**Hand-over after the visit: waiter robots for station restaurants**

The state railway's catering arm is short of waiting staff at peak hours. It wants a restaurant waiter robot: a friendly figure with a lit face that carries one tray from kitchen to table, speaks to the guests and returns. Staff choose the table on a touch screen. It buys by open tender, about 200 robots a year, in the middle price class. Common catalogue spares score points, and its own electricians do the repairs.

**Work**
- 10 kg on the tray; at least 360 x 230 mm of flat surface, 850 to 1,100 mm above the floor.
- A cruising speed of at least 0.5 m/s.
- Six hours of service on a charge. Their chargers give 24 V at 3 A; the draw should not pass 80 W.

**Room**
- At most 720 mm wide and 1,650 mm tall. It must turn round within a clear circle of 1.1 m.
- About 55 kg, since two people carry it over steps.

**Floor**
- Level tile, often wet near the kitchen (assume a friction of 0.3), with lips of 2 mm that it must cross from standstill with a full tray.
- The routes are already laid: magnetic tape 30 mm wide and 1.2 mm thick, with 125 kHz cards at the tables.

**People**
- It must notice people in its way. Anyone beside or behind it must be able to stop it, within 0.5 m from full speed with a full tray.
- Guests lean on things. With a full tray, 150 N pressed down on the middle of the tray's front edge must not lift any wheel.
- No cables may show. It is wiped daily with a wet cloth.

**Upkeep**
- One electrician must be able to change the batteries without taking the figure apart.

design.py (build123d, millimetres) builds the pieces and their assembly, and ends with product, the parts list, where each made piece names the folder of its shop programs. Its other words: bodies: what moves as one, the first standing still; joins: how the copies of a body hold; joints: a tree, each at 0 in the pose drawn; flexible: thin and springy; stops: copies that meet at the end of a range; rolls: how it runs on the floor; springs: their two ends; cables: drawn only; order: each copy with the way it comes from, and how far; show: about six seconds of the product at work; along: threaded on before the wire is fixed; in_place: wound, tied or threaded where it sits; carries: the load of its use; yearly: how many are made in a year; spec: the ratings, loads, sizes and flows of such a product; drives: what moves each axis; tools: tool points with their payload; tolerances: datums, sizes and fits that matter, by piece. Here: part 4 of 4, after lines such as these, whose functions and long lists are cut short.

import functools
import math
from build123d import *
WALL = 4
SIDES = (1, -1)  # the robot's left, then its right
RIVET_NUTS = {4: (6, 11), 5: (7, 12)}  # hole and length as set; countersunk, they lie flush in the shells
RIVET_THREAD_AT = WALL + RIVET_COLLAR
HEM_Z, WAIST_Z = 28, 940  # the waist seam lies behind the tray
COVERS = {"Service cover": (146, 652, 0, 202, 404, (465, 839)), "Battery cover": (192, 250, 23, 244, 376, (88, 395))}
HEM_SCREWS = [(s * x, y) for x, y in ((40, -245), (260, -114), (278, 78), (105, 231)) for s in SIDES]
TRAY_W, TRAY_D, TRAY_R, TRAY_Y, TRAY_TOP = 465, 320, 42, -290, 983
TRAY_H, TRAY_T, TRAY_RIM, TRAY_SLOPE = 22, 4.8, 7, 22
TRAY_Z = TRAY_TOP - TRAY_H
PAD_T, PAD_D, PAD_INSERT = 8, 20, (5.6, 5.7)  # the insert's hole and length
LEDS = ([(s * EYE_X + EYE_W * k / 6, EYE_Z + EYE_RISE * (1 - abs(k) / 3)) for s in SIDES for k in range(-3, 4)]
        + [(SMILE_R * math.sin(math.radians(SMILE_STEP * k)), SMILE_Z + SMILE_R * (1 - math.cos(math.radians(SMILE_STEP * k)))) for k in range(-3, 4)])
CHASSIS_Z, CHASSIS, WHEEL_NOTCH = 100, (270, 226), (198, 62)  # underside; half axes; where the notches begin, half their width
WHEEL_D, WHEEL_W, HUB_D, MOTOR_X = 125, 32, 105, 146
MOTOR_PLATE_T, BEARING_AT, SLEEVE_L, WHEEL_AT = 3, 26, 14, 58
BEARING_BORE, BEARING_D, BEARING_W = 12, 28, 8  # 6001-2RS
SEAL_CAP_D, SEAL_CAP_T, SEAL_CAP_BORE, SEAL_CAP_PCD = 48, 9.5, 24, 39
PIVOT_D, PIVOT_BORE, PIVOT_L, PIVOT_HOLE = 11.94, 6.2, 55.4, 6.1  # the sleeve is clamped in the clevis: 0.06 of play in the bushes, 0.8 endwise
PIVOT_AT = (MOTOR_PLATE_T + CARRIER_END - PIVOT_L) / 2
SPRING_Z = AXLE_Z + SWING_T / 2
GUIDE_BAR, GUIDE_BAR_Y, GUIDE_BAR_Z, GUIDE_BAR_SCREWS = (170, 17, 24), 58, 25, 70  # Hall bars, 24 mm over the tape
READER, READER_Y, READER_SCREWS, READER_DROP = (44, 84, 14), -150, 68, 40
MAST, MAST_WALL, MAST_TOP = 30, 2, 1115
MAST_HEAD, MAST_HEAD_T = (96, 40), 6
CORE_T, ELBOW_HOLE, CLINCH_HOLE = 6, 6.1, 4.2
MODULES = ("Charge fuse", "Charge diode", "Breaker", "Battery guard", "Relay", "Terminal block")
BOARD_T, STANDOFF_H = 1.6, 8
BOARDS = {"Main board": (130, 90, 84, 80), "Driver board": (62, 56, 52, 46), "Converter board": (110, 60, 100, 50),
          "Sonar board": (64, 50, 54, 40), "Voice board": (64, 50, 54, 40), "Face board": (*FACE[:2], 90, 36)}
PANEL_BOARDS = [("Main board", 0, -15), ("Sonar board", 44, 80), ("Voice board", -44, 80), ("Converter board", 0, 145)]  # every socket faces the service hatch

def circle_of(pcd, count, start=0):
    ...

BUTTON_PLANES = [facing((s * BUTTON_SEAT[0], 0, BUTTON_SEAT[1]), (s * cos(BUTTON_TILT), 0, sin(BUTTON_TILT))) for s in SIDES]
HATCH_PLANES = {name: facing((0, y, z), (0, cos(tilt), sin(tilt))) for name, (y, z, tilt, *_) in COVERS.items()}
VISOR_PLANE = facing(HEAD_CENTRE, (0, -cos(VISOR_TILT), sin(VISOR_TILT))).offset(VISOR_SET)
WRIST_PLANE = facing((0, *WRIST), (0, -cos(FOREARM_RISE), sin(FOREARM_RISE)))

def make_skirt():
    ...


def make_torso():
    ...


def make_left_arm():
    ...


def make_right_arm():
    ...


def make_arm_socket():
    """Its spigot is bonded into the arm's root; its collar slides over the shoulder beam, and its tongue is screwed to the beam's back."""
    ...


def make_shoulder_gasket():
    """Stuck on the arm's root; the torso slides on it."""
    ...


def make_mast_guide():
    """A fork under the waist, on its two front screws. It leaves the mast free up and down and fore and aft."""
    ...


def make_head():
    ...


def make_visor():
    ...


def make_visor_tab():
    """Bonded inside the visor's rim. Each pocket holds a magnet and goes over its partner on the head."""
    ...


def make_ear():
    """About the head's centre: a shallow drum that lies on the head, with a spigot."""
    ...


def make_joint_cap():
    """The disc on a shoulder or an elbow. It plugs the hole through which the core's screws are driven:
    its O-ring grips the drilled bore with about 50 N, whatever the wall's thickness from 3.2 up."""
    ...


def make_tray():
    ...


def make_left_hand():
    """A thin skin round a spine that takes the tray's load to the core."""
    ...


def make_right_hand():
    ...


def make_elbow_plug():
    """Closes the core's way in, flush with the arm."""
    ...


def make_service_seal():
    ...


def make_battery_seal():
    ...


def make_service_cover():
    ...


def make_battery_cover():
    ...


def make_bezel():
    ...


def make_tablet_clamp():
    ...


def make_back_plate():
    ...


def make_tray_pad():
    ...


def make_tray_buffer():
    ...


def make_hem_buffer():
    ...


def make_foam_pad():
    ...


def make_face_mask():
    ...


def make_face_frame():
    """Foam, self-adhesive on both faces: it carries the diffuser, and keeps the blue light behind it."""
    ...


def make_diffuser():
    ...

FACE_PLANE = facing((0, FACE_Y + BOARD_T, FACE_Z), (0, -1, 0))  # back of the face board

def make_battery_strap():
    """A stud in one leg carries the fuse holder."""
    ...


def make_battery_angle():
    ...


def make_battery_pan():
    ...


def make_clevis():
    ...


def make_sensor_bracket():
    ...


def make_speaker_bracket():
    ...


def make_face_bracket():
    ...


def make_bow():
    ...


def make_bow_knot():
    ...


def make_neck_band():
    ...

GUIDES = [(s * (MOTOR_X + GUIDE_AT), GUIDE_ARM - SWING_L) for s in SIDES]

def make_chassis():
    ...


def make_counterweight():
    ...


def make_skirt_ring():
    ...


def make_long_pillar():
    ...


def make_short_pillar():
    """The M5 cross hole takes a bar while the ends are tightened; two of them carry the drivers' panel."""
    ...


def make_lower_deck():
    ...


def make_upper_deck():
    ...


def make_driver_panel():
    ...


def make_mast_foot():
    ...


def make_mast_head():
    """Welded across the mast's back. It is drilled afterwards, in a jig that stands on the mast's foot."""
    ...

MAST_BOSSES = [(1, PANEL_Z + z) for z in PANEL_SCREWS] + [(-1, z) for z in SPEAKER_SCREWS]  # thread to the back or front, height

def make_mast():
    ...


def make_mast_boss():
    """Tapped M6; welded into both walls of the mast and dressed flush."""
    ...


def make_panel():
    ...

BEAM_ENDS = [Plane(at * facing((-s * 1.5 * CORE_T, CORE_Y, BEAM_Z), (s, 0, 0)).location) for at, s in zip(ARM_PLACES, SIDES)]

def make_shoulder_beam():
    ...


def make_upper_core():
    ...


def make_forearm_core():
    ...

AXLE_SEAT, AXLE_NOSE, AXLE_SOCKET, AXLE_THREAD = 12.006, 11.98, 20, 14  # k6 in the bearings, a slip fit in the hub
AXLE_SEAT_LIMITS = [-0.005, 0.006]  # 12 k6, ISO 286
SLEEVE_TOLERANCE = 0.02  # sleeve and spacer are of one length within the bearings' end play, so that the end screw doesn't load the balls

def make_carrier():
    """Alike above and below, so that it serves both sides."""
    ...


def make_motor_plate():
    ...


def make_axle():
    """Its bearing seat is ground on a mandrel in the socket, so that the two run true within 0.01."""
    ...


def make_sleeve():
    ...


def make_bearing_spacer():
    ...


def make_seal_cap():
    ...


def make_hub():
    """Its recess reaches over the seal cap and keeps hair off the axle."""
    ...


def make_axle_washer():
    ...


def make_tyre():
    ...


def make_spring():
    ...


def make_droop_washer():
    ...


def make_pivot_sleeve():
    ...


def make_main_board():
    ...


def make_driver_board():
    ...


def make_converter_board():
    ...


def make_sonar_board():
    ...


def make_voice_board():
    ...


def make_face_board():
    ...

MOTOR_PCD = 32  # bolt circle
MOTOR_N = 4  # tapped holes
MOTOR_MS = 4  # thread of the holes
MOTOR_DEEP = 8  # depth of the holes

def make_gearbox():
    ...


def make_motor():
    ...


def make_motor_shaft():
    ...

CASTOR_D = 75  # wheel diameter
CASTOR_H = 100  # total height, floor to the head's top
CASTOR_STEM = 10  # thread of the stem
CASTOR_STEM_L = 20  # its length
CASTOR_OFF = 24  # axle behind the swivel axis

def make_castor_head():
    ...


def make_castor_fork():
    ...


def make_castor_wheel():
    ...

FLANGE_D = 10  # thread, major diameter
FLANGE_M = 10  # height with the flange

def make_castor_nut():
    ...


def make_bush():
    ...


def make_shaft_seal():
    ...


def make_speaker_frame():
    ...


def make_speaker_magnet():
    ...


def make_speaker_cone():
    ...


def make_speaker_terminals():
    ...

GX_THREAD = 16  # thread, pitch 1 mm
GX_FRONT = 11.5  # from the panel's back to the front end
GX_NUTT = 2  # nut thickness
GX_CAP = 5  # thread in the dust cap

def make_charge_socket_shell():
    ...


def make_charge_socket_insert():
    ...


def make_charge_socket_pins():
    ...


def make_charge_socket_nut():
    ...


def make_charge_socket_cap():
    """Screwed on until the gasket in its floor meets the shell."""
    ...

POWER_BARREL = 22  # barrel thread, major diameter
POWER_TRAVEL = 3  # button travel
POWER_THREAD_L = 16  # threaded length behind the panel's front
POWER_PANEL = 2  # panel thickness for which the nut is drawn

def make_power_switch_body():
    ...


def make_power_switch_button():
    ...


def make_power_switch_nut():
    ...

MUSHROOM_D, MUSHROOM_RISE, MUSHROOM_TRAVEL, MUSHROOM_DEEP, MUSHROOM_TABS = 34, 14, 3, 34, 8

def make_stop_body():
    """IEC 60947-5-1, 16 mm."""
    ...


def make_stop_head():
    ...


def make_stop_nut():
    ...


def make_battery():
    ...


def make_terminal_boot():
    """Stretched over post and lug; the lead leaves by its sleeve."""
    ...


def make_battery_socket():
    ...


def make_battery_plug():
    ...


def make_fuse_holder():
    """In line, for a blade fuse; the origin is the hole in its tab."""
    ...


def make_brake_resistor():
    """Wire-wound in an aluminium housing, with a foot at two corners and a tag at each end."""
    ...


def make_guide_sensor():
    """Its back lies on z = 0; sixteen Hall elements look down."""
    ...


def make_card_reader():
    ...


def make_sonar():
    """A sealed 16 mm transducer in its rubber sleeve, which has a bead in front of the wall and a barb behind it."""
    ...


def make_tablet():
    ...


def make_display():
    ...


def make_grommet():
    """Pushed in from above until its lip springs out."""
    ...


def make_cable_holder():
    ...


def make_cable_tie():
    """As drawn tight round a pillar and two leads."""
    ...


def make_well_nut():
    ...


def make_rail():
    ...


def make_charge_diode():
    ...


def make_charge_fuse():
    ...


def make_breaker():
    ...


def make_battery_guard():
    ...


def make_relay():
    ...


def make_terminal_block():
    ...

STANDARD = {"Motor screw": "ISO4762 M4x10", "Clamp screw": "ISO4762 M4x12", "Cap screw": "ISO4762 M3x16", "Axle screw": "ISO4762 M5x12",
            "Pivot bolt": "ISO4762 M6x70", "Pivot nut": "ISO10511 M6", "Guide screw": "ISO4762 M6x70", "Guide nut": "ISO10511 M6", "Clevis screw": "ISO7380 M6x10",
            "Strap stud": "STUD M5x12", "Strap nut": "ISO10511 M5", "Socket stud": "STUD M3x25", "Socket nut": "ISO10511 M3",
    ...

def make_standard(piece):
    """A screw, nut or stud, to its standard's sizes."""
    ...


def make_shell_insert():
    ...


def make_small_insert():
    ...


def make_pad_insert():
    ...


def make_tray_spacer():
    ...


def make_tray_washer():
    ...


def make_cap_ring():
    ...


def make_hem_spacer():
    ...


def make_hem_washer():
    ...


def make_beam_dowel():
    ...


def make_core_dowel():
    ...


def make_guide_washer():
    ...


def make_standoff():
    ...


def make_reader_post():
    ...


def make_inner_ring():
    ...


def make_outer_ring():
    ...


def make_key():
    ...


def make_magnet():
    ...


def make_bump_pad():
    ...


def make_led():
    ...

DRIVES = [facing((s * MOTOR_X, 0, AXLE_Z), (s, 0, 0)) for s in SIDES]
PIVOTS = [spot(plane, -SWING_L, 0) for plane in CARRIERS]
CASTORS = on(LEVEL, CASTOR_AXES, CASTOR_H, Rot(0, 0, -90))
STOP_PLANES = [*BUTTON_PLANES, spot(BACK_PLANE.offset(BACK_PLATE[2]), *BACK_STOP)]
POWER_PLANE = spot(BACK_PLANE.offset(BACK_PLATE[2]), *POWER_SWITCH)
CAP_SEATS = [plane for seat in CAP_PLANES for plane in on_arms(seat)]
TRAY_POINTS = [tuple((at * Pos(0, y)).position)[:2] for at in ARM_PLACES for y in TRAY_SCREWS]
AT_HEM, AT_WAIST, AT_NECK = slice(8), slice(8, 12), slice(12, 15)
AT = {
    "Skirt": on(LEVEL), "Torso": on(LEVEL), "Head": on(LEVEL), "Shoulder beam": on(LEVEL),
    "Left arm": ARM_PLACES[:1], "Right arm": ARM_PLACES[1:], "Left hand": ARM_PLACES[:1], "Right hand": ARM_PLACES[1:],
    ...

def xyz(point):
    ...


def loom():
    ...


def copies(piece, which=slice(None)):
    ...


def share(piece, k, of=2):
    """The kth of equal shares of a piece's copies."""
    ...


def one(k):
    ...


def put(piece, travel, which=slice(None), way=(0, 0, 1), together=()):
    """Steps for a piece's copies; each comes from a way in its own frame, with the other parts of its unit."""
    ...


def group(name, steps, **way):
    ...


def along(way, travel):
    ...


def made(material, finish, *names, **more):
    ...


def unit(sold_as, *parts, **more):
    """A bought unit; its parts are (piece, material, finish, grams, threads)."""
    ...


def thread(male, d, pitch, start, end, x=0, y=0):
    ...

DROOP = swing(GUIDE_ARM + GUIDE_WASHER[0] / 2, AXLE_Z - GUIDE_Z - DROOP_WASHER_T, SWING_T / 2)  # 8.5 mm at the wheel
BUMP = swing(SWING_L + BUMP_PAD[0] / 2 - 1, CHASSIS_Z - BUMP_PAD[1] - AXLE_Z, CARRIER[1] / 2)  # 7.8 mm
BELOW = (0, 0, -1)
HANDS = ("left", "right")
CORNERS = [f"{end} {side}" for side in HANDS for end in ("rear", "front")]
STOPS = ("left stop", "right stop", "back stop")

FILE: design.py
DRIVE_PIECES = ("Carrier", "Motor plate", "Gearbox", "Motor", "Motor screw", "Outer ring", "Bearing spacer", "Seal cap", "Shaft seal", "Cap screw", "Bush")
WHEEL_PIECES = ("Axle", "Motor shaft", "Clamp screw", "Inner ring", "Sleeve", "Key", "Hub", "Tyre", "Axle washer", "Axle screw")


def drive_steps(k):
    mine, out, side = one(k), DRIVES[k].z_dir, HANDS[k]
    return [*put("Carrier", 60, mine), *put("Bush", 20, share("Bush", k)), *put("Pivot sleeve", 60, mine),
            *put("Outer ring", 40, one(2 * k), together=["Inner ring"]), *put("Axle", 100, mine, BELOW),
            *put("Bearing spacer", 70, mine), *put("Sleeve", 70, one(2 * k)), *put("Outer ring", 50, one(2 * k + 1), together=["Inner ring"]),
            *put("Sleeve", 40, one(2 * k + 1)), *put("Seal cap", 40, mine), *put("Cap screw", 45, share("Cap screw", k)), *put("Shaft seal", 40, mine),
            *group(f"{side} motor", [*put("Gearbox", 30, mine, together=["Motor", "Motor shaft"]), *put("Motor plate", 30, mine),
                                     *put("Motor screw", 35, share("Motor screw", 2 * k, 4))], **along(-out, 30)),
            # The clamp is tightened first: it centres the motor before its plate is screwed down
            *put("Clamp screw", 40, mine), *put("Motor screw", 150, share("Motor screw", 2 * k + 1, 4)), *put("Key", 40, mine),
            *group(f"{side} tyre", [*put("Hub", 40, mine), *put("Tyre", 40, mine)], **along(out, 40)),
            *put("Axle washer", 10, mine), *put("Axle screw", 20, mine)]


def suspension_steps(k):
    mine, side = one(k), HANDS[k]
    guide = [*put("Guide screw", 10, mine), *put("Guide washer", 75, mine, BELOW), *put("Pivot sleeve", 75, one(2 + k)), *put("Droop washer", 75, mine)]
    return [*put("Spring", 110, mine, BELOW), *group(f"{side} drive unit", drive_steps(k), **along(BELOW, 130)),
            *put("Pivot bolt", 90, mine), *put("Pivot nut", 15, mine), *group(f"{side} guide", guide, **along(BELOW, 120)), *put("Guide nut", 30, mine)]


def arm_steps(k):
    mine, arm = one(k), f"{HANDS[k].title()} arm"
    shell = [*put(arm, 10), *put("Arm socket", 20, mine, BELOW), *put("Shoulder gasket", 150, mine, (0, 0, -SIDES[k]))]
    return [*group(arm.lower(), shell, **along((SIDES[k], 0, 0), 190)), *put("Arm screw", 170, mine),
            {"put": copies("Upper core", mine), "path": [xyz(BEAM_ENDS[k].z_dir * CORE_T), [0, 0, -320]]}, *put("Core screw", 70, share("Core screw", k)),
            *put("Forearm core", 240, mine, (-1, 0, 0)), *put("Elbow screw", 55, slice(k, None, 2))]


def cap_steps(k):
    return group(f"cap {k + 1}", [*put("Joint cap", 10, one(k)), *put("Cap ring", 10, one(k), BELOW)], **along(CAP_SEATS[k].z_dir, 15))


def hem_steps(k):
    steps = [*put("Hem screw", 10, one(k)), *(step for piece in ("Hem washer", "Hem spacer", "Hem buffer") for step in put(piece, 25, one(k), BELOW))]
    return group(f"hem screw {k + 1}", steps, **along(BELOW, 40))


def cover_steps(name, travel):
    return group(f"{name.lower()} cover", [*put(f"{name} cover", 10), *put(f"{name} seal", 80, way=BELOW)], **along(HATCH_PLANES[f"{name} cover"].z_dir, travel))


def strap_steps(k, *more):
    steps = [*put("Battery strap", 10, one(k)), *more, *put("Foam pad", 40, slice(2 + k, None, 2), (0, 1, 0))]
    return group(f"strap {k + 1}", steps, **along((0, 0, 1), 180))


SKIRT_STEPS = [*put("Skirt", 10), *put("Shell insert", 15, AT_HEM), *put("Well nut", 25), *put("Sonar", 40), *put("Cable holder", 20, slice(2)),
               *put("Stop body", 50, slice(2), together=["Stop head"]),                # The side stops' nuts go in through the service hatch
               *({"put": copies("Stop nut", one(k)), "path": [xyz(plane.z_dir * -130), [0, 300, 0]]} for k, plane in enumerate(BUTTON_PLANES)),
               *put("Charge socket shell", 20, way=BELOW, together=["Charge socket insert", "Charge socket pins"]), *put("Charge socket nut", 20),
               *put("Charge socket cap", 20)]
HEAD_STEPS = [*put("Head", 10), *put("Shell insert", 15, AT_NECK), *put("Small insert", 15, slice(4, 6)), *put("Ear", 30), *put("Face mask", 20),
              *put("Magnet", 15, slice(4)), *group("face bracket", [*put("Face bracket", 10), *put("Clinch nut", 5, slice(4, 8))], **along(VISOR_PLANE.z_dir, 40)),
              *put("Face screw", 20), *put("Standoff", 15, slice(-4, None)),
              *group("face", [*put("Face board", 10), *put("LED", 10)], **along(FACE_PLANE.z_dir, 30)),
              *put("Board screw", 20, slice(-4, None)), *put("Face frame", 30), *put("Diffuser", 20),
              *group("visor", [*put("Visor", 10), *put("Visor tab", 25, way=BELOW), *put("Magnet", 20, slice(4, 8), BELOW)], **along(VISOR_PLANE.z_dir, 130))]
TORSO_STEPS = [*put("Torso", 10), *put("Small insert", 15, slice(4)), *put("Shell insert", 15, AT_WAIST),
               *group("tablet", [*put("Tablet", 10, together=["Display"]), *put("Foam pad", 10, slice(2), BELOW)], **along((0, -1, 0), 30)), *put("Bezel", 20),
               {"put": ["Tablet clamp-1"], "path": [[0, 110, 0], [0, 0, -240]]}, *put("Bezel screw", 240),
               *group("head", HEAD_STEPS, **along((0, 0, 1), 30)), *put("Shell screw", 270, slice(2, None))]
# The figure is joined on the bench: a long driver reaches the waist's screws through the open hem
FIGURE_STEPS = [*SKIRT_STEPS, *group("torso", TORSO_STEPS, **along((0, 0, 1), 30)), *put("Shell screw", WAIST_Z, slice(2)),
                *put("Mast guide", WAIST_Z, way=BELOW), *put("Mast guide screw", WAIST_Z)]
PACK_STEPS = [*put("Battery pan", 10), *put("Strap stud", 20, slice(4), BELOW), *put("Socket stud", 30, way=BELOW), *put("Battery", 40, one(0)), *put("Battery", 180, one(1)),
              *strap_steps(0), *strap_steps(1, *put("Strap stud", 20, one(4), BELOW)), *put("Strap nut", 180, slice(4)),
              *put("Fuse holder", 30), *put("Strap nut", 30, one(4)), *put("Battery socket", 30, together=["Battery plug"]), *put("Socket nut", 20),
              *put("Terminal boot", 20)]

if __name__ == "__main__":
    assembly = Compound(children=[
        AT["Skirt"][0] * make_skirt(),  # Skirt-1
        AT["Torso"][0] * make_torso(),  # Torso-1
        AT["Head"][0] * make_head(),  # Head-1
        AT["Shoulder beam"][0] * make_shoulder_beam(),  # Shoulder beam-1
        AT["Left arm"][0] * make_left_arm(),  # Left arm-1
        AT["Right arm"][0] * make_right_arm(),  # Right arm-1
        AT["Left hand"][0] * make_left_hand(),  # Left hand-1
        AT["Right hand"][0] * make_right_hand(),  # Right hand-1
        AT["Visor"][0] * make_visor(),  # Visor-1
        AT["Face mask"][0] * make_face_mask(),  # Face mask-1
        *[at * make_ear() for at in AT["Ear"]],  # Ear
        *[at * make_visor_tab() for at in AT["Visor tab"]],  # Visor tab
        *[at * make_magnet() for at in AT["Magnet"]],  # Magnet
        *[at * make_joint_cap() for at in AT["Joint cap"]],  # Joint cap
        *[at * make_cap_ring() for at in AT["Cap ring"]],  # Cap ring
        *[at * make_elbow_plug() for at in AT["Elbow plug"]],  # Elbow plug
        *[at * make_arm_socket() for at in AT["Arm socket"]],  # Arm socket
        *[at * make_shoulder_gasket() for at in AT["Shoulder gasket"]],  # Shoulder gasket
        *[at * make_standard("Arm screw") for at in AT["Arm screw"]],  # Arm screw
        AT["Tray"][0] * make_tray(),  # Tray-1
        *[at * make_tray_pad() for at in AT["Tray pad"]],  # Tray pad
        *[at * make_tray_buffer() for at in AT["Tray buffer"]],  # Tray buffer
        *[at * make_pad_insert() for at in AT["Pad insert"]],  # Pad insert
        *[at * make_tray_spacer() for at in AT["Tray spacer"]],  # Tray spacer
        *[at * make_tray_washer() for at in AT["Tray washer"]],  # Tray washer
        *[at * make_standard("Tray screw") for at in AT["Tray screw"]],  # Tray screw
        AT["Service cover"][0] * make_service_cover(),  # Service cover-1
        AT["Battery cover"][0] * make_battery_cover(),  # Battery cover-1
        AT["Service seal"][0] * make_service_seal(),  # Service seal-1
        AT["Battery seal"][0] * make_battery_seal(),  # Battery seal-1
        *[at * make_well_nut() for at in AT["Well nut"]],  # Well nut
        *[at * make_standard("Cover screw") for at in AT["Cover screw"]],  # Cover screw
        AT["Bezel"][0] * make_bezel(),  # Bezel-1
        AT["Tablet"][0] * make_tablet(),  # Tablet-1
        AT["Display"][0] * make_display(),  # Display-1
        AT["Tablet clamp"][0] * make_tablet_clamp(),  # Tablet clamp-1
        *[at * make_standard("Bezel screw") for at in AT["Bezel screw"]],  # Bezel screw
        *[at * make_foam_pad() for at in AT["Foam pad"]],  # Foam pad
        AT["Back plate"][0] * make_back_plate(),  # Back plate-1
        *[at * make_standard("Back plate screw") for at in AT["Back plate screw"]],  # Back plate screw
        AT["Face bracket"][0] * make_face_bracket(),  # Face bracket-1
        *[at * make_standard("Face screw") for at in AT["Face screw"]],  # Face screw
        *[at * make_led() for at in AT["LED"]],  # LED
        AT["Face frame"][0] * make_face_frame(),  # Face frame-1
        AT["Diffuser"][0] * make_diffuser(),  # Diffuser-1
        AT["Neck band"][0] * make_neck_band(),  # Neck band-1
        AT["Bow knot"][0] * make_bow_knot(),  # Bow knot-1
        AT["Bow"][0] * make_bow(),  # Bow-1
        *[at * make_shell_insert() for at in AT["Shell insert"]],  # Shell insert
        *[at * make_standard("Shell screw") for at in AT["Shell screw"]],  # Shell screw
        *[at * make_hem_spacer() for at in AT["Hem spacer"]],  # Hem spacer
        *[at * make_hem_buffer() for at in AT["Hem buffer"]],  # Hem buffer
        *[at * make_hem_washer() for at in AT["Hem washer"]],  # Hem washer
        *[at * make_standard("Hem screw") for at in AT["Hem screw"]],  # Hem screw
        AT["Mast guide"][0] * make_mast_guide(),  # Mast guide-1
        *[at * make_standard("Mast guide screw") for at in AT["Mast guide screw"]],  # Mast guide screw
        *[at * make_small_insert() for at in AT["Small insert"]],  # Small insert
        AT["Chassis"][0] * make_chassis(),  # Chassis-1
        AT["Counterweight"][0] * make_counterweight(),  # Counterweight-1
        *[at * make_standard("Weight screw") for at in AT["Weight screw"]],  # Weight screw
        AT["Skirt ring"][0] * make_skirt_ring(),  # Skirt ring-1
        AT["Lower deck"][0] * make_lower_deck(),  # Lower deck-1
        AT["Upper deck"][0] * make_upper_deck(),  # Upper deck-1
        *[at * make_long_pillar() for at in AT["Long pillar"]],  # Long pillar
        *[at * make_short_pillar() for at in AT["Short pillar"]],  # Short pillar
        *[at * make_standard("Post screw") for at in AT["Post screw"]],  # Post screw
        *[at * make_standard("Pillar screw") for at in AT["Pillar screw"]],  # Pillar screw
        *[at * make_grommet() for at in AT["Grommet"]],  # Grommet
        AT["Mast foot"][0] * make_mast_foot(),  # Mast foot-1
        AT["Mast"][0] * make_mast(),  # Mast-1
        *[at * make_standard("Mast screw") for at in AT["Mast screw"]],  # Mast screw
        *[at * make_standard("Mast nut") for at in AT["Mast nut"]],  # Mast nut
        *[at * make_mast_boss() for at in AT["Mast boss"]],  # Mast boss
        AT["Mast head"][0] * make_mast_head(),  # Mast head-1
        *[at * make_beam_dowel() for at in AT["Beam dowel"]],  # Beam dowel
        *[at * make_core_dowel() for at in AT["Core dowel"]],  # Core dowel
        *[at * make_standard("Beam bolt") for at in AT["Beam bolt"]],  # Beam bolt
        *[at * make_upper_core() for at in AT["Upper core"]],  # Upper core
        *[at * make_forearm_core() for at in AT["Forearm core"]],  # Forearm core
        *[at * make_standard("Core screw") for at in AT["Core screw"]],  # Core screw
        *[at * make_standard("Elbow screw") for at in AT["Elbow screw"]],  # Elbow screw
        *[at * make_standard("Hand screw") for at in AT["Hand screw"]],  # Hand screw
        *[at * make_castor_head() for at in AT["Castor head"]],  # Castor head
        *[at * make_castor_fork() for at in AT["Castor fork"]],  # Castor fork
        *[at * make_castor_wheel() for at in AT["Castor wheel"]],  # Castor wheel
        *[at * make_castor_nut() for at in AT["Castor nut"]],  # Castor nut
        *[at * make_carrier() for at in AT["Carrier"]],  # Carrier
        *[at * make_motor_plate() for at in AT["Motor plate"]],  # Motor plate
        *[at * make_axle() for at in AT["Axle"]],  # Axle
        *[at * make_gearbox() for at in AT["Gearbox"]],  # Gearbox
        *[at * make_motor() for at in AT["Motor"]],  # Motor
        *[at * make_motor_shaft() for at in AT["Motor shaft"]],  # Motor shaft
        *[at * make_standard("Motor screw") for at in AT["Motor screw"]],  # Motor screw
        *[at * make_standard("Clamp screw") for at in AT["Clamp screw"]],  # Clamp screw
        *[at * make_inner_ring() for at in AT["Inner ring"]],  # Inner ring
        *[at * make_outer_ring() for at in AT["Outer ring"]],  # Outer ring
        *[at * make_sleeve() for at in AT["Sleeve"]],  # Sleeve
        *[at * make_bearing_spacer() for at in AT["Bearing spacer"]],  # Bearing spacer
        *[at * make_seal_cap() for at in AT["Seal cap"]],  # Seal cap
        *[at * make_shaft_seal() for at in AT["Shaft seal"]],  # Shaft seal
        *[at * make_standard("Cap screw") for at in AT["Cap screw"]],  # Cap screw
        *[at * make_key() for at in AT["Key"]],  # Key
        *[at * make_hub() for at in AT["Hub"]],  # Hub
        *[at * make_tyre() for at in AT["Tyre"]],  # Tyre
        *[at * make_axle_washer() for at in AT["Axle washer"]],  # Axle washer
        *[at * make_standard("Axle screw") for at in AT["Axle screw"]],  # Axle screw
        *[at * make_bush() for at in AT["Bush"]],  # Bush
        *[at * make_clevis() for at in AT["Clevis"]],  # Clevis
        *[at * make_standard("Clevis screw") for at in AT["Clevis screw"]],  # Clevis screw
        *[at * make_pivot_sleeve() for at in AT["Pivot sleeve"]],  # Pivot sleeve
        *[at * make_standard("Pivot bolt") for at in AT["Pivot bolt"]],  # Pivot bolt
        *[at * make_standard("Pivot nut") for at in AT["Pivot nut"]],  # Pivot nut
        *[at * make_standard("Guide screw") for at in AT["Guide screw"]],  # Guide screw
        *[at * make_guide_washer() for at in AT["Guide washer"]],  # Guide washer
        *[at * make_standard("Guide nut") for at in AT["Guide nut"]],  # Guide nut
        *[at * make_droop_washer() for at in AT["Droop washer"]],  # Droop washer
        *[at * make_spring() for at in AT["Spring"]],  # Spring
        *[at * make_bump_pad() for at in AT["Bump pad"]],  # Bump pad
        *[at * make_battery() for at in AT["Battery"]],  # Battery
        *[at * make_terminal_boot() for at in AT["Terminal boot"]],  # Terminal boot
        *[at * make_battery_strap() for at in AT["Battery strap"]],  # Battery strap
        AT["Battery pan"][0] * make_battery_pan(),  # Battery pan-1
        *[at * make_standard("Strap stud") for at in AT["Strap stud"]],  # Strap stud
        *[at * make_standard("Strap nut") for at in AT["Strap nut"]],  # Strap nut
        *[at * make_standard("Socket stud") for at in AT["Socket stud"]],  # Socket stud
        *[at * make_standard("Socket nut") for at in AT["Socket nut"]],  # Socket nut
        AT["Battery socket"][0] * make_battery_socket(),  # Battery socket-1
        AT["Battery plug"][0] * make_battery_plug(),  # Battery plug-1
        AT["Battery angle"][0] * make_battery_angle(),  # Battery angle-1
        *[at * make_standard("Battery screw") for at in AT["Battery screw"]],  # Battery screw
        *[at * make_sensor_bracket() for at in AT["Sensor bracket"]],  # Sensor bracket
        *[at * make_standard("Sensor bracket screw") for at in AT["Sensor bracket screw"]],  # Sensor bracket screw
        *[at * make_guide_sensor() for at in AT["Guide sensor"]],  # Guide sensor
        *[at * make_standard("Guide bar screw") for at in AT["Guide bar screw"]],  # Guide bar screw
        *[at * make_reader_post() for at in AT["Reader post"]],  # Reader post
        AT["Card reader"][0] * make_card_reader(),  # Card reader-1
        *[at * make_standard("Reader screw") for at in AT["Reader screw"]],  # Reader screw
        AT["Panel"][0] * make_panel(),  # Panel-1
        *[at * make_cable_holder() for at in AT["Cable holder"]],  # Cable holder
        *[at * make_cable_tie() for at in AT["Cable tie"]],  # Cable tie
        *[at * make_standard("Panel screw") for at in AT["Panel screw"]],  # Panel screw
        AT["Rail"][0] * make_rail(),  # Rail-1
        *[at * make_standard("Rail screw") for at in AT["Rail screw"]],  # Rail screw
        AT["Charge fuse"][0] * make_charge_fuse(),  # Charge fuse-1
        AT["Fuse holder"][0] * make_fuse_holder(),  # Fuse holder-1
        AT["Charge diode"][0] * make_charge_diode(),  # Charge diode-1
        AT["Brake resistor"][0] * make_brake_resistor(),  # Brake resistor-1
        *[at * make_standard("Resistor screw") for at in AT["Resistor screw"]],  # Resistor screw
        AT["Driver panel"][0] * make_driver_panel(),  # Driver panel-1
        *[at * make_standard("Driver panel screw") for at in AT["Driver panel screw"]],  # Driver panel screw
        AT["Breaker"][0] * make_breaker(),  # Breaker-1
        AT["Battery guard"][0] * make_battery_guard(),  # Battery guard-1
        AT["Relay"][0] * make_relay(),  # Relay-1
        AT["Terminal block"][0] * make_terminal_block(),  # Terminal block-1
        AT["Main board"][0] * make_main_board(),  # Main board-1
        *[at * make_driver_board() for at in AT["Driver board"]],  # Driver board
        AT["Converter board"][0] * make_converter_board(),  # Converter board-1
        AT["Sonar board"][0] * make_sonar_board(),  # Sonar board-1
        AT["Voice board"][0] * make_voice_board(),  # Voice board-1
        AT["Face board"][0] * make_face_board(),  # Face board-1
        *[at * make_standoff() for at in AT["Standoff"]],  # Standoff
        *[at * make_standard("Board screw") for at in AT["Board screw"]],  # Board screw
        AT["Speaker bracket"][0] * make_speaker_bracket(),  # Speaker bracket-1
        AT["Speaker frame"][0] * make_speaker_frame(),  # Speaker frame-1
        AT["Speaker magnet"][0] * make_speaker_magnet(),  # Speaker magnet-1
        AT["Speaker cone"][0] * make_speaker_cone(),  # Speaker cone-1
        AT["Speaker terminals"][0] * make_speaker_terminals(),  # Speaker terminals-1
        *[at * make_standard("Speaker screw") for at in AT["Speaker screw"]],  # Speaker screw
        *[at * make_standard("Clinch nut") for at in AT["Clinch nut"]],  # Clinch nut
        *[at * make_sonar() for at in AT["Sonar"]],  # Sonar
        *[at * make_stop_body() for at in AT["Stop body"]],  # Stop body
        *[at * make_stop_head() for at in AT["Stop head"]],  # Stop head
        *[at * make_stop_nut() for at in AT["Stop nut"]],  # Stop nut
        AT["Power switch body"][0] * make_power_switch_body(),  # Power switch body-1
        AT["Power switch button"][0] * make_power_switch_button(),  # Power switch button-1
        AT["Power switch nut"][0] * make_power_switch_nut(),  # Power switch nut-1

        AT["Charge socket shell"][0] * make_charge_socket_shell(),  # Charge socket shell-1
        AT["Charge socket insert"][0] * make_charge_socket_insert(),  # Charge socket insert-1
        AT["Charge socket pins"][0] * make_charge_socket_pins(),  # Charge socket pins-1
        AT["Charge socket nut"][0] * make_charge_socket_nut(),  # Charge socket nut-1
        AT["Charge socket cap"][0] * make_charge_socket_cap(),  # Charge socket cap-1
    ])

product = {
    "name": "Restaurant waiter robot",
    "yearly": 200,
    "pieces": {
        **made("PA6", "white paint", "Skirt", "Torso", "Head", "Left arm", "Right arm"),
        **made("PA12", "white paint", "Left hand", "Right hand", "Ear", "Elbow plug"),
        **made("PA12", "#201a90 paint", "Joint cap"),
        **made("PA12", "black paint", "Bezel", "Visor tab"),
        **made("PA12", "white plastic", "Arm socket", "Mast guide"),
        **made("acrylic", "#14107a clear", "Visor"),
        **made("acrylic", "#2a14ff plastic", "Diffuser"),
        **made("ABS", "#060618 plastic", "Face mask"),
        **made("ABS", "white plastic", "Tray", "Tray pad", *COVERS),
        **made("fabric", "#23238c fabric", "Bow", "Bow knot", "Neck band"),
        **made("rubber", "black rubber", "Tyre", "Tray buffer", "Droop washer"),
        **made("foam", "black foam", "Foam pad", "Face frame", "Hem buffer"), **made("foam", "white foam", "Shoulder gasket"),
        **made("mild steel S235", "dark grey paint", "Chassis", "Skirt ring", "Lower deck", "Upper deck", "Mast foot", "Mast", "Mast boss", "Mast head",
               "Counterweight", "Battery strap", "Battery angle"),
        **made("mild steel S235", "zinc steel", "Upper core", "Forearm core", "Motor plate", "Axle washer", "Speaker bracket", "Face bracket", "Clevis", "Battery pan"),
        **made("free-cutting steel 11SMnPb30", "zinc steel", "Long pillar", "Short pillar"),
        **made("steel C45", "blackened steel", "Axle"),
        **made("stainless steel 303", "stainless steel", "Sleeve", "Pivot sleeve"),
        **made("spring steel", "steel", "Spring"),
        **made("aluminium 6061-T6", "aluminium", "Carrier", "Hub", "Seal cap", "Bearing spacer", "Shoulder beam"),
        **made("aluminium 5052-H32", "aluminium", "Sensor bracket", "Tablet clamp", "Panel", "Driver panel"),
        **made("aluminium 5052-H32", "white paint", "Back plate"),
        **made("FR4", "green plastic", *BOARDS), **made("FR4", "white plastic", "Face board"),
        **{name: {"bought": size} for name, size in STANDARD.items()},
        "Inner ring": {"bought": "BEARING 6001"}, "Outer ring": {"bought": "BEARING 6001"},
        "Bump pad": {"bought": "FOOT 12x4"}, "Magnet": {"bought": "MAGNET 8x8"}, "Tray washer": {"bought": "ISO7089 M4"}, "Beam dowel": {"bought": "ISO2338 6x20"},
        "Cap ring": {"bought": "ORING 33.5x2.5"},
        **unit("hollow steel dowel 10 m6 x 12, bore 8.4", ("Core dowel", "steel", "steel", 2.1)),
        **unit("steel spacer sleeve 5.3 x 8 x 6", ("Hem spacer", "zinc steel", "zinc steel", 1.3)),
        **unit("penny washer 5.3 x 20 x 1.2", ("Hem washer", "zinc steel", "zinc steel", 2.7)),
        **unit("self-adhesive soft EPDM foam sealing tape 8 x 4.5, cut to 1.2 m", ("Service seal", "foam", "black foam", 6)),
        **unit("self-adhesive soft EPDM foam sealing tape 8 x 4.5, cut to 1.25 m", ("Battery seal", "foam", "black foam", 6)),
        **unit("rubber boot for a battery terminal with an M5 ring lug", ("Terminal boot", "rubber", "black rubber", 2)),
        **unit("white 5 mm LED, 20 mA, on a 7 mm spacer", ("LED", "epoxy", "#c8f4ff plastic", 0.4)),
        **unit("blind rivet nut M5, countersunk, knurled, sheet 3-5, aluminium",
               ("Shell insert", "aluminium", "aluminium", 0.8, thread(False, 5, 0.8, -RIVET_THREAD_AT, -RIVET_NUTS[5][1])), set=True),
        **unit("blind rivet nut M4, countersunk, knurled, sheet 3-5, aluminium",
               ("Small insert", "aluminium", "aluminium", 0.6, thread(False, 4, 0.7, -RIVET_THREAD_AT, -RIVET_NUTS[4][1])), set=True),
        **unit("brass heat-set insert M4 x 5.7, knurl 6.3, for a 5.6 mm hole", ("Pad insert", "brass", "brass", 0.6, thread(False, 4, 0.7, 0, PAD_INSERT[1]))),
        **unit("steel spacer sleeve 4.3 x 6 x 10", ("Tray spacer", "zinc steel", "zinc steel", 1.1)),
        **unit("planetary gear motor 42 mm, 24 V, 110 rpm, 2.7 N m, encoder, flying leads 2 x 0.75 and 4 x 0.14 mm2",
               ("Gearbox", "steel and zinc", "steel", 350, *(thread(False, MOTOR_MS, 0.7, 0, -MOTOR_DEEP, *p) for p in circle_of(MOTOR_PCD, MOTOR_N, 45))),
               ("Motor", "zinc steel", "grey zinc steel", 352), ("Motor shaft", "steel C45", "steel", 11.8)),
        **unit("apparatus swivel castor 75 x 25 rubber, 100 high, 24 trail, stem M10 x 20, 60 kg",
               ("Castor head", "zinc steel", "zinc steel", 75, thread(True, CASTOR_STEM, 1.5, 0, CASTOR_STEM_L)),
               ("Castor fork", "zinc steel", "zinc steel", 118), ("Castor wheel", "rubber", "grey", 101)),
        **unit("serrated flange nut M10, class 8, zinc plated, DIN 6923", ("Castor nut", "steel, class 8", "zinc steel", 13.03, thread(False, FLANGE_D, 1.5, 0, FLANGE_M))),
        **unit("large washer M6, 6.4 x 18 x 1.6, ISO 7093", ("Guide washer", "zinc steel", "zinc steel", 2.8)),
        **unit("flanged plain bush 12 x 14 x 9, flange 20, plastic", ("Bush", "PA6", "dark grey plastic", 0.77)),
        **unit("rotary shaft seal 17 x 30 x 7, type A, nbr", ("Shaft seal", "rubber NBR", "black rubber", 7.4)),
        **unit("parallel key DIN6885 A 4 x 4 x 16, steel C45", ("Key", "steel C45", "steel", 1.9)),
        **unit("brass hexagon spacer M3 x 8 with a 6 mm stud",
               ("Standoff", "brass", "brass", 1.78, thread(True, 3, 0.5, 0, -6), thread(False, 3, 0.5, STANDOFF_H, STANDOFF_H - 6))),
        **unit("brass hexagon spacer M4 x 40 with an 8 mm stud",
               ("Reader post", "brass", "brass", 14.4, thread(True, 4, 0.7, 0, -8), thread(False, 4, 0.7, READER_DROP, READER_DROP - 8))),
        "Grommet": {"bought": "push-in rubber grommet for a 30 mm hole, 30 x 24, 5 mm panel", "material": "rubber", "finish": "black rubber", "grams": 5, "flexible": True},
        **unit("self-adhesive silicone cable holder 20 x 14 x 12", ("Cable holder", "silicone", "black rubber", 2.5)),
        **unit("cable tie 4.8 x 200, nylon, 220 N", ("Cable tie", "PA6", "black plastic", 0.8), flexible=True),
        **unit("rubber well nut M4 x 12 with a 3 mm flange, for an 8 mm hole", ("Well nut", "rubber CR", "black rubber", 1.4, thread(False, 4, 0.7, -6, -12))),
        **unit("sealed lead-acid battery 12 V 22 Ah, 181 x 77 x 167", ("Battery", "ABS", "black plastic", 6400)),
        **unit("magnetic tape guide sensor, 16 Hall elements, RS-485, 12 V 0.1 A", ("Guide sensor", "aluminium", "black paint", 130,
               *(thread(False, 4, 0.7, 0, 8, s * GUIDE_BAR_SCREWS / 2) for s in SIDES))),
        **unit("RFID floor card reader 125 kHz, RS-485, 12 V 0.1 A", ("Card reader", "ABS", "black plastic", 70)),
        **unit("ultrasonic range sensor 40 kHz in a rubber sleeve for a 22 mm hole, trigger and echo, 5 V 15 mA", ("Sonar", "rubber", "black rubber", 16)),
        **unit("7.5 inch Android panel tablet with a DC inlet of 5 V 1.5 A, a USB host port and a line output", ("Tablet", "ABS", "black plastic", 290), ("Display", "glass", "#bfeef0 paint", 38)),
        **unit("DIN rail EN 60715 35 x 7.5 x 140", ("Rail", "zinc steel", "zinc steel", 49)),
        **unit("in-line blade fuse holder with tab and cap, with fuse 15 A, 32 V DC", ("Fuse holder", "PA6", "black plastic", 14)),
        **unit("two-pole battery connector pair, SB50 pattern, keyed, 50 A", ("Battery socket", "PC", "red plastic", 35), ("Battery plug", "PC", "red plastic", 35)),
        **unit("aluminium-housed resistor 12 ohm 50 W", ("Brake resistor", "aluminium", "aluminium", 32)),
        **unit("clip-on blocking diode module, Schottky, 10 A, 60 V DC", ("Charge diode", "PA6", "light grey plastic", 55)),
        **unit("clip-on fuse holder 10 x 38 with fuse 5 A, 32 V DC", ("Charge fuse", "PA6", "light grey plastic", 60)),
        **unit("clip-on circuit breaker, 1 pole, 10 A, 60 V DC", ("Breaker", "PA6", "light grey plastic", 110)),
        **unit("clip-on low-voltage disconnect 24 V DC 6 A, off at 22 V, on at 25 V, 0.5 mA idle", ("Battery guard", "PA6", "light grey plastic", 65)),
        **unit("clip-on relay, coil 24 V DC 0.1 A, changeover contact 25 A", ("Relay", "PA6", "light grey plastic", 120)),
        **unit("clip-on distribution terminal block 40 A", ("Terminal block", "PA6", "blue plastic", 70)),
        **unit("low-profile emergency stop button 16 mm, 34 mm head, pull release, 1 NC, 24 V 3 A",
               ("Stop body", "PA6", "black plastic", 10, thread(True, 16, 1, 0, -14)), ("Stop head", "PA6", "red plastic", 7),
               ("Stop nut", "PA6", "grey plastic", 1, thread(False, 16, 1, 0, 3))),
        **unit("panel push button 22 mm, latching, flush, 5 A, lit 24 V",
               ("Power switch body", "stainless steel 304", "stainless steel", 28.8, thread(True, POWER_BARREL, 1, 0, -POWER_THREAD_L)),
               ("Power switch button", "stainless steel 304", "stainless steel", 4.8),
               ("Power switch nut", "nickel brass", "nickel", 5, thread(False, POWER_BARREL, 1, -POWER_PANEL, -POWER_PANEL - 3))),
        **unit("charging socket GX16, 3 pins, 7 A, for a 4 mm panel",
               ("Charge socket shell", "zinc alloy, nickel plated", "nickel", 9.6, thread(True, GX_THREAD, 1, 0, GX_FRONT)),
               ("Charge socket insert", "phenolic", "black plastic", 1.2), ("Charge socket pins", "brass, silver plated", "brass", 1.36),
               ("Charge socket nut", "brass, nickel plated", "nickel", 1.4, thread(False, GX_THREAD, 1, WALL, WALL + GX_NUTT))),
        **unit("screw-on dust cap with gasket for a GX16 socket",
               ("Charge socket cap", "zinc alloy, nickel plated", "nickel", 6, thread(False, GX_THREAD, 1, GX_FRONT - GX_CAP, GX_FRONT))),
        **unit("full-range loudspeaker 66 x 66 x 33, 8 ohm, 5 W", ("Speaker frame", "zinc steel", "zinc steel", 88), ("Speaker magnet", "hard ferrite", "black ferrite", 47),
               ("Speaker cone", "paper", "black paper", 2.2), ("Speaker terminals", "tinned brass on fibre board", "tin", 0.5)),
    },
    "bodies": {
        "base": ["Chassis-1"],
        **{f"{side} {body}": [c for piece in pieces for c in copies(piece, share(piece, k))]
           for k, side in enumerate(HANDS) for body, pieces in (("drive", DRIVE_PIECES), ("wheel", WHEEL_PIECES))},
        **{f"{corner} {body}": [f"{piece}-{k}"] for k, corner in enumerate(CORNERS, 1) for body, piece in (("fork", "Castor fork"), ("roller", "Castor wheel"))},
        **{name: [f"Stop head-{k}"] for k, name in enumerate(STOPS, 1)}, "power button": ["Power switch button-1"],
    },
    "joins": [
        ["Mast-1", "Mast foot-1", "weld"], ["Mast head-1", "Mast-1", "weld"],
        ["Service seal-1", "Service cover-1", "glue"], ["Battery seal-1", "Battery cover-1", "glue"], ["Diffuser-1", "Face frame-1", "glue"], ["Face frame-1", "Face board-1", "glue"],
        ["Display-1", "Tablet-1", "glue"], ["Charge socket insert-1", "Charge socket shell-1", "press"], ["Charge socket pins-1", "Charge socket insert-1", "press"],
        ["Neck band-1", "Head-1", "tie"],  # its ends are hooked together at the nape
        ["Bow knot-1", "Neck band-1", "sew"], ["Bow-1", "Bow knot-1", "sew"],
        *([c, host, how] for piece, hosts, how in (
            # The well nuts swell behind the wall as their screws are tightened
            ("Shell insert", ["Skirt-1"] * 8 + ["Torso-1"] * 4 + ["Head-1"] * 3, "crimp"), ("Small insert", ["Torso-1"] * 4 + ["Head-1"] * 2, "crimp"),
            ("Pad insert", copies("Tray pad"), "press"), ("Well nut", ["Skirt-1"] * 12, "press"), ("Arm socket", ["Left arm-1", "Right arm-1"], "glue"),
            ("Beam dowel", ["Shoulder beam-1"] * 2, "press"), ("Core dowel", ["Shoulder beam-1"] * 4, "press"), ("Axle", copies("Motor shaft"), "clamp"),
            ("Shoulder gasket", ["Left arm-1", "Right arm-1"], "glue"), ("Terminal boot", copies("Battery") * 2, "press"),
            ("Cable tie", ["Long pillar-1"] * 2 + ["Long pillar-4"] * 2, "tie"),
            ("Strap stud", ["Battery pan-1"] * 4 + ["Battery strap-2"], "press"), ("Socket stud", ["Battery pan-1"] * 2, "press"),
            ("Bush", ["Carrier-1"] * 2 + ["Carrier-2"] * 2, "press"), ("Clinch nut", ["Speaker bracket-1"] * 4 + ["Face bracket-1"] * 4, "press"),
            ("Inner ring", ["Axle-1"] * 2 + ["Axle-2"] * 2, "press"), ("Shaft seal", copies("Seal cap"), "press"), ("Droop washer", copies("Pivot sleeve")[2:], "press"),
            ("Grommet", ["Chassis-1"] * 4 + ["Lower deck-1"] * 2 + ["Upper deck-1"] * 2, "snap"),
            ("Sonar", ["Skirt-1"] * 4, "snap"), ("Cap ring", copies("Joint cap"), "press"), ("Cap ring", ["Left arm-1", "Right arm-1"] * 2, "press"),
            ("Mast boss", ["Mast-1"] * len(MAST_BOSSES), "weld"), ("LED", ["Face board-1"] * len(LEDS), "solder"),
            ("Magnet", ["Head-1"] * 4 + ["Visor tab-1"] * 2 + ["Visor tab-2"] * 2, "glue"), ("Visor tab", ["Visor-1"] * 2, "glue"),
            ("Magnet", copies("Magnet", slice(4, 8)), "magnet"),  # four pairs pull with about 90 N on a visor of 4 N
            ("Tyre", copies("Hub"), "glue"), ("Bump pad", ["Chassis-1"] * 2, "glue"), ("Ear", ["Head-1"] * 2, "glue"),
            ("Elbow plug", ["Left arm-1", "Right arm-1"], "glue"), ("Cable holder", ["Skirt-1"] * 2 + ["Panel-1"] * 2 + ["Mast-1"], "glue"), ("Tray pad", ["Tray-1"] * 4, "glue"),
            ("Foam pad", ["Tablet-1", "Tablet-1", *copies("Battery strap") * 3], "glue")) for c, host in zip(copies(piece), hosts)),
        *([f"{name}-1", "Rail-1", "clamp"] for name in MODULES),
    ],
    "joints": [
        # Below 0 a drive unit drops into a hollow of the floor; on a flat floor it stays at 0
        *(joint for side, plane, pivot in zip(HANDS, DRIVES, PIVOTS) for joint in (
            {"name": f"{side} suspension", "type": "hinge", "on": "base", "moves": f"{side} drive",
             "at": xyz(pivot.offset(PIVOT_AT + PIVOT_L / 2).origin), "axis": [1, 0, 0], "range": [-DROOP, BUMP]},
            {"name": f"{side} wheel", "type": "hinge", "on": f"{side} drive", "moves": f"{side} wheel",
             "at": xyz(plane.offset(WHEEL_AT + WHEEL_W / 2).origin), "axis": [1, 0, 0]})),
        *(joint for corner, at in zip(CORNERS, CASTORS) for joint in (
            {"name": f"{corner} swivel", "type": "hinge", "on": "base", "moves": f"{corner} fork", "at": xyz(at.position), "axis": [0, 0, 1]},
            {"name": f"{corner} roller", "type": "hinge", "on": f"{corner} fork", "moves": f"{corner} roller",
             "at": xyz((at * Pos(-CASTOR_OFF, 0, CASTOR_D / 2 - CASTOR_H)).position), "axis": [1, 0, 0]})),
        *({"name": name, "type": "slide", "on": "base", "moves": name, "at": xyz(plane.origin), "axis": xyz(-plane.z_dir), "range": [0, travel]}
          for name, plane, travel in zip((*STOPS, "power button"), (*STOP_PLANES, POWER_PLANE), (MUSHROOM_TRAVEL,) * 3 + (POWER_TRAVEL,))),
    ],
    "stops": [stop for k, side in enumerate(HANDS) for stop in (
        {"joint": f"{side} suspension", "at": BUMP, "between": [f"Carrier-{k + 1}", f"Bump pad-{k + 1}"]},
        {"joint": f"{side} suspension", "at": -DROOP, "between": [f"Carrier-{k + 1}", f"Droop washer-{k + 1}"]})],
    "springs": [{"copy": f"Spring-{k + 1}", "from": ["base", [x, y, CHASSIS_Z]], "to": [f"{HANDS[k]} drive", [x, y, SPRING_Z]]} for k, (x, y) in enumerate(GUIDES)],
    "rolls": {"along": [0, -1, 0], "wheels": [*([f"{side} wheel", f"Tyre-{k}"] for k, side in enumerate(HANDS, 1)),
                                              *([f"{corner} roller", f"Castor wheel-{k}"] for k, corner in enumerate(CORNERS, 1))]},
    # 51:1. Without load 110 rpm gives 0.72 m/s; the two wheels pull with 86 N, and 0.3 m/s2 with a full tray asks for 39 N
    "drives": [{"joint": f"{side} wheel", "by": [f"Gearbox-{k}", f"Motor shaft-{k}"], "rated": 2.7, "peak": 3.4, "speed": 660} for k, side in enumerate(HANDS, 1)],
    "tools": [{"on": "Tray-1", "at": [0, TRAY_Y, TRAY_Z + TRAY_T], "payload_kg": 10}],
    "carries": [{"on": ["Tray-1"], "newtons": 100}],
    # Rails
    #   24 V, 22 Ah: two blocks in series > fuse 15 A, 60 mm from the plus post > connector > breaker 10 A; 2.5 mm2; 0 V at the terminal block. The frame carries no current.
    #   Charging, 3 A from a charger outside: socket > its own fuse 5 A > blocking diode > the breaker's battery side. The diode keeps the socket's pins dead.
    #   24 V motors, 7 A peak: breaker > relay's make contact 25 A > both driver boards, each with a 28 V suppressor; 1.25 mm2 each.
    #   24 V logic, 1 A: breaker > battery guard > power switch and its lamp > converter board (fuse 3 A) > 24 V, 12 V 1 A and 5 V 2.5 A to the main board, 4 x 0.75 mm2.
    #   The tablet asks for the charger at 23.5 V. At 22 V the guard drops this rail, and with it the relay; it closes again on charge.
    # Loads and inputs
    #   Each motor (2.8 A, limited to 3.5 A; the main board caps the pair at 56 W): 2 x 0.75 mm2 to a JST VH on its driver board (DRV8874). Its encoder: 4 x 0.14 mm2 to a JST PH there.
    #   Six cores go on to the main board, where no two headers take the same plug but the three of the bus, which are wired alike.
    #   Stop buttons: main board 24 V > back > left > right > relay coil > main board's transistor. Any one cuts both drives.
    #   A third wire tells the main board that the chain opened: it keeps the relay off until the robot is started again at the tablet.
    #   Brake: the dropped relay's break contact lays a 12 ohm 50 W resistor across the motors' rail, and the motors feed it through the bridges' diodes.
    #   That is 58 N and 1.1 m/s2 at top speed; loaded, it stops in 0.36 m, and in 0.2 m from cruise. Like its kind it has no parking brake, and works on level floors.
    #   Watch: one wire reports the motors' rail, and so a welded contact. The other is the socket's third pin, which the charger's plug grounds: that holds the relay off.
    #   Guide sensors and card reader: 12 V and RS-485, biased and terminated, from the main board, four cores each. Sonars: 5 V, trigger and echo from the sonar board.
    #   It only drives ahead, where its sonars look, or turns on the spot; the rear guide bar gives the heading.
    #   Tablet: 5 V to its DC inlet; a USB lead without VBUS from its host port to the main board; its line output, with the spoken messages, to the voice board.
    #   Loudspeaker: voice board, two wires. Face: switched 12 V 0.25 A from the main board, two cores.
    "cables": loom(),
    "order": [
        *put("Chassis", 10), *put("Counterweight", 30, way=BELOW), *put("Weight screw", 30), *put("Grommet", 15, slice(4)), *put("Bump pad", 15, way=BELOW),
        *put("Castor head", 30, way=BELOW, together=["Castor fork", "Castor wheel"]), *put("Castor nut", 30),
        *(step for k in range(2) for step in group(f"guide sensor {k + 1}", [*put("Sensor bracket", 10, one(k)), *put("Guide sensor", 20, one(k)),
                                                                          *put("Guide bar screw", 40, share("Guide bar screw", k))], **along(BELOW, 110))),
        *put("Sensor bracket screw", 110), *put("Reader post", 110), *put("Card reader", 70, way=BELOW), *put("Reader screw", 70),
        *put("Clevis", 110, way=(-1, 0, 0)), *put("Clevis screw", 110), *suspension_steps(0), *suspension_steps(1),
        *put("Short pillar", 110, slice(4, None), BELOW), *put("Post screw", 40, share("Post screw", 0)),
        *put("Skirt ring", 40, way=BELOW), *put("Post screw", 50, share("Post screw", 1)),
        *put("Battery angle", 40), *put("Battery screw", 40, slice(2)),
        *put("Long pillar", 180), *put("Pillar screw", 120, slice(4)),
        *group("lower deck", [*put("Lower deck", 10), *put("Grommet", 15, slice(4, 6)), *put("Short pillar", 40, slice(4)),
                              *put("Pillar screw", 25, slice(8, 12))], **along((0, 0, 1), 30)),
        *put("Pillar screw", 100, slice(4, 8)),
        *group("upper deck", [*put("Upper deck", 10), *put("Grommet", 15, slice(6, 8)), *put("Brake resistor", 20), *put("Resistor screw", 30),
                              *group("mast", [*put("Mast foot", 10), *put("Mast", 20), *put("Mast boss", 60), *put("Mast head", 20, way=BELOW)], **along((0, 0, 1), 30)),
                              {"put": copies("Mast screw"), "path": [[0, 0, 50], [0, -130, 0]]}, *put("Mast nut", 20)], **along((0, 0, 1), 30)),
        *put("Pillar screw", 750, slice(12, 16)), *put("Cable holder", 20, one(4)), {"put": copies("Cable tie"), "in_place": "tied"},
        *group("panel", [*put("Panel", 10), *put("Rail", 15), *put("Rail screw", 20), *(step for name in MODULES for step in put(name, 130, way=(1, 0, 0))),
                         *put("Standoff", 15, slice(8, 24)), *(step for name, _, _ in PANEL_BOARDS for step in put(name, 80)),
                         *put("Board screw", 80, slice(8, 24)), *put("Cable holder", 20, slice(2, 4))], **along((0, 1, 0), 100)),
        *group("speaker bracket", [*put("Speaker bracket", 10), *put("Clinch nut", 50, slice(4))], **along((0, -1, 0), 30)), *put("Panel screw", 90),
        *put("Speaker frame", 45, together=["Speaker magnet", "Speaker cone", "Speaker terminals"]), *put("Speaker screw", 15),
        *group("figure", FIGURE_STEPS, **along((0, 0, 1), MAST_TOP)), *(step for k in range(len(HEM_SCREWS)) for step in hem_steps(k)),
        # The drivers and the battery pack go in through the battery hatch, as they do in service
        *group("driver panel", [*put("Driver panel", 10), *put("Standoff", 15, slice(8)), *put("Driver board", 15),
                                *put("Board screw", 30, slice(8))], **along((0, 1, 0), 160)), *put("Driver panel screw", 160),
        *group("battery pack", PACK_STEPS, **along((0, 1, 0), 380)), *put("Battery screw", 250, slice(2, None)),
        *group("beam", [*put("Shoulder beam", 10), *put("Beam dowel", 25), *put("Core dowel", 15)], path=[[0, MAST_HEAD_T + 1, 0], [400, 0, 0]]), *put("Beam bolt", 170),
        *arm_steps(0), *arm_steps(1), *(step for k in range(len(CAP_SEATS)) for step in cap_steps(k)), *put("Elbow plug", 25, way=BELOW),
        *(step for side in HANDS for step in put(f"{side.title()} hand", 70, way=tuple(WRIST_PLANE.z_dir))), *put("Hand screw", 35),
        *put("Tray buffer", 15),
        *group("tray", [*put("Tray", 10), *put("Tray pad", 15, way=BELOW), *put("Pad insert", 15, way=BELOW)], path=[[0, 0, 8], [0, -330, 0]]),
        *(step for k in range(len(TRAY_POINTS)) for step in group(f"tray screw {k + 1}", [*put("Tray screw", 10, one(k)), *put("Tray washer", 20, one(k), BELOW),
                                                                                       *put("Tray spacer", 20, one(k))], **along(BELOW, 45))),
        *group("back plate", [*put("Back plate", 10), *put("Stop body", 40, one(2), together=["Stop head"]), *put("Stop nut", 40, one(2)),
                              *put("Power switch body", 45, together=["Power switch button"]), *put("Power switch nut", 45, way=BELOW)], **along((0, 1, 0), 50)),
        *put("Back plate screw", 15), *cover_steps("Service", 90), *cover_steps("Battery", 90), *put("Cover screw", 25),
        # Bow, knot and band are sewn together first, and go round the neck as one
        {"put": ["Neck band-1"], "in_place": "tied"}, {"put": ["Bow knot-1"], "in_place": "tied"}, {"put": ["Bow-1"], "in_place": "tied"},
    ],
    "show": [{"light": True, "seconds": 0.6}, {"move": {"roll": 400, "left suspension": 1.1, "right suspension": 1.1}, "seconds": 1.4},
             {"move": {"roll": 700, "left suspension": 0, "right suspension": 0}, "seconds": 1.2},
             {"light": True, "seconds": 1}, {"move": {"roll": 1200}, "seconds": 1.8}],
    "tolerances": {"Axle": {"features": [{"at": [0, 0, BEARING_AT + BEARING_W], "d": AXLE_SEAT, "size": AXLE_SEAT_LIMITS, "ra": 0.8}]},
                   **{name: {"datums": [[bore / 2 + 1, 0, 0], [bore / 2, 0, SLEEVE_L / 2]], "features": [{"at": [bore / 2 + 1, 0, SLEEVE_L], "place": SLEEVE_TOLERANCE}]}
                      for name, bore in (("Sleeve", BEARING_BORE), ("Bearing spacer", SEAL_CAP_BORE))}},
    "spec": {"grams": 55000,
             "volts": 24, "watts": 80, "run_hours": 6},  # 80 W as it speeds up, 50 W at cruise
}
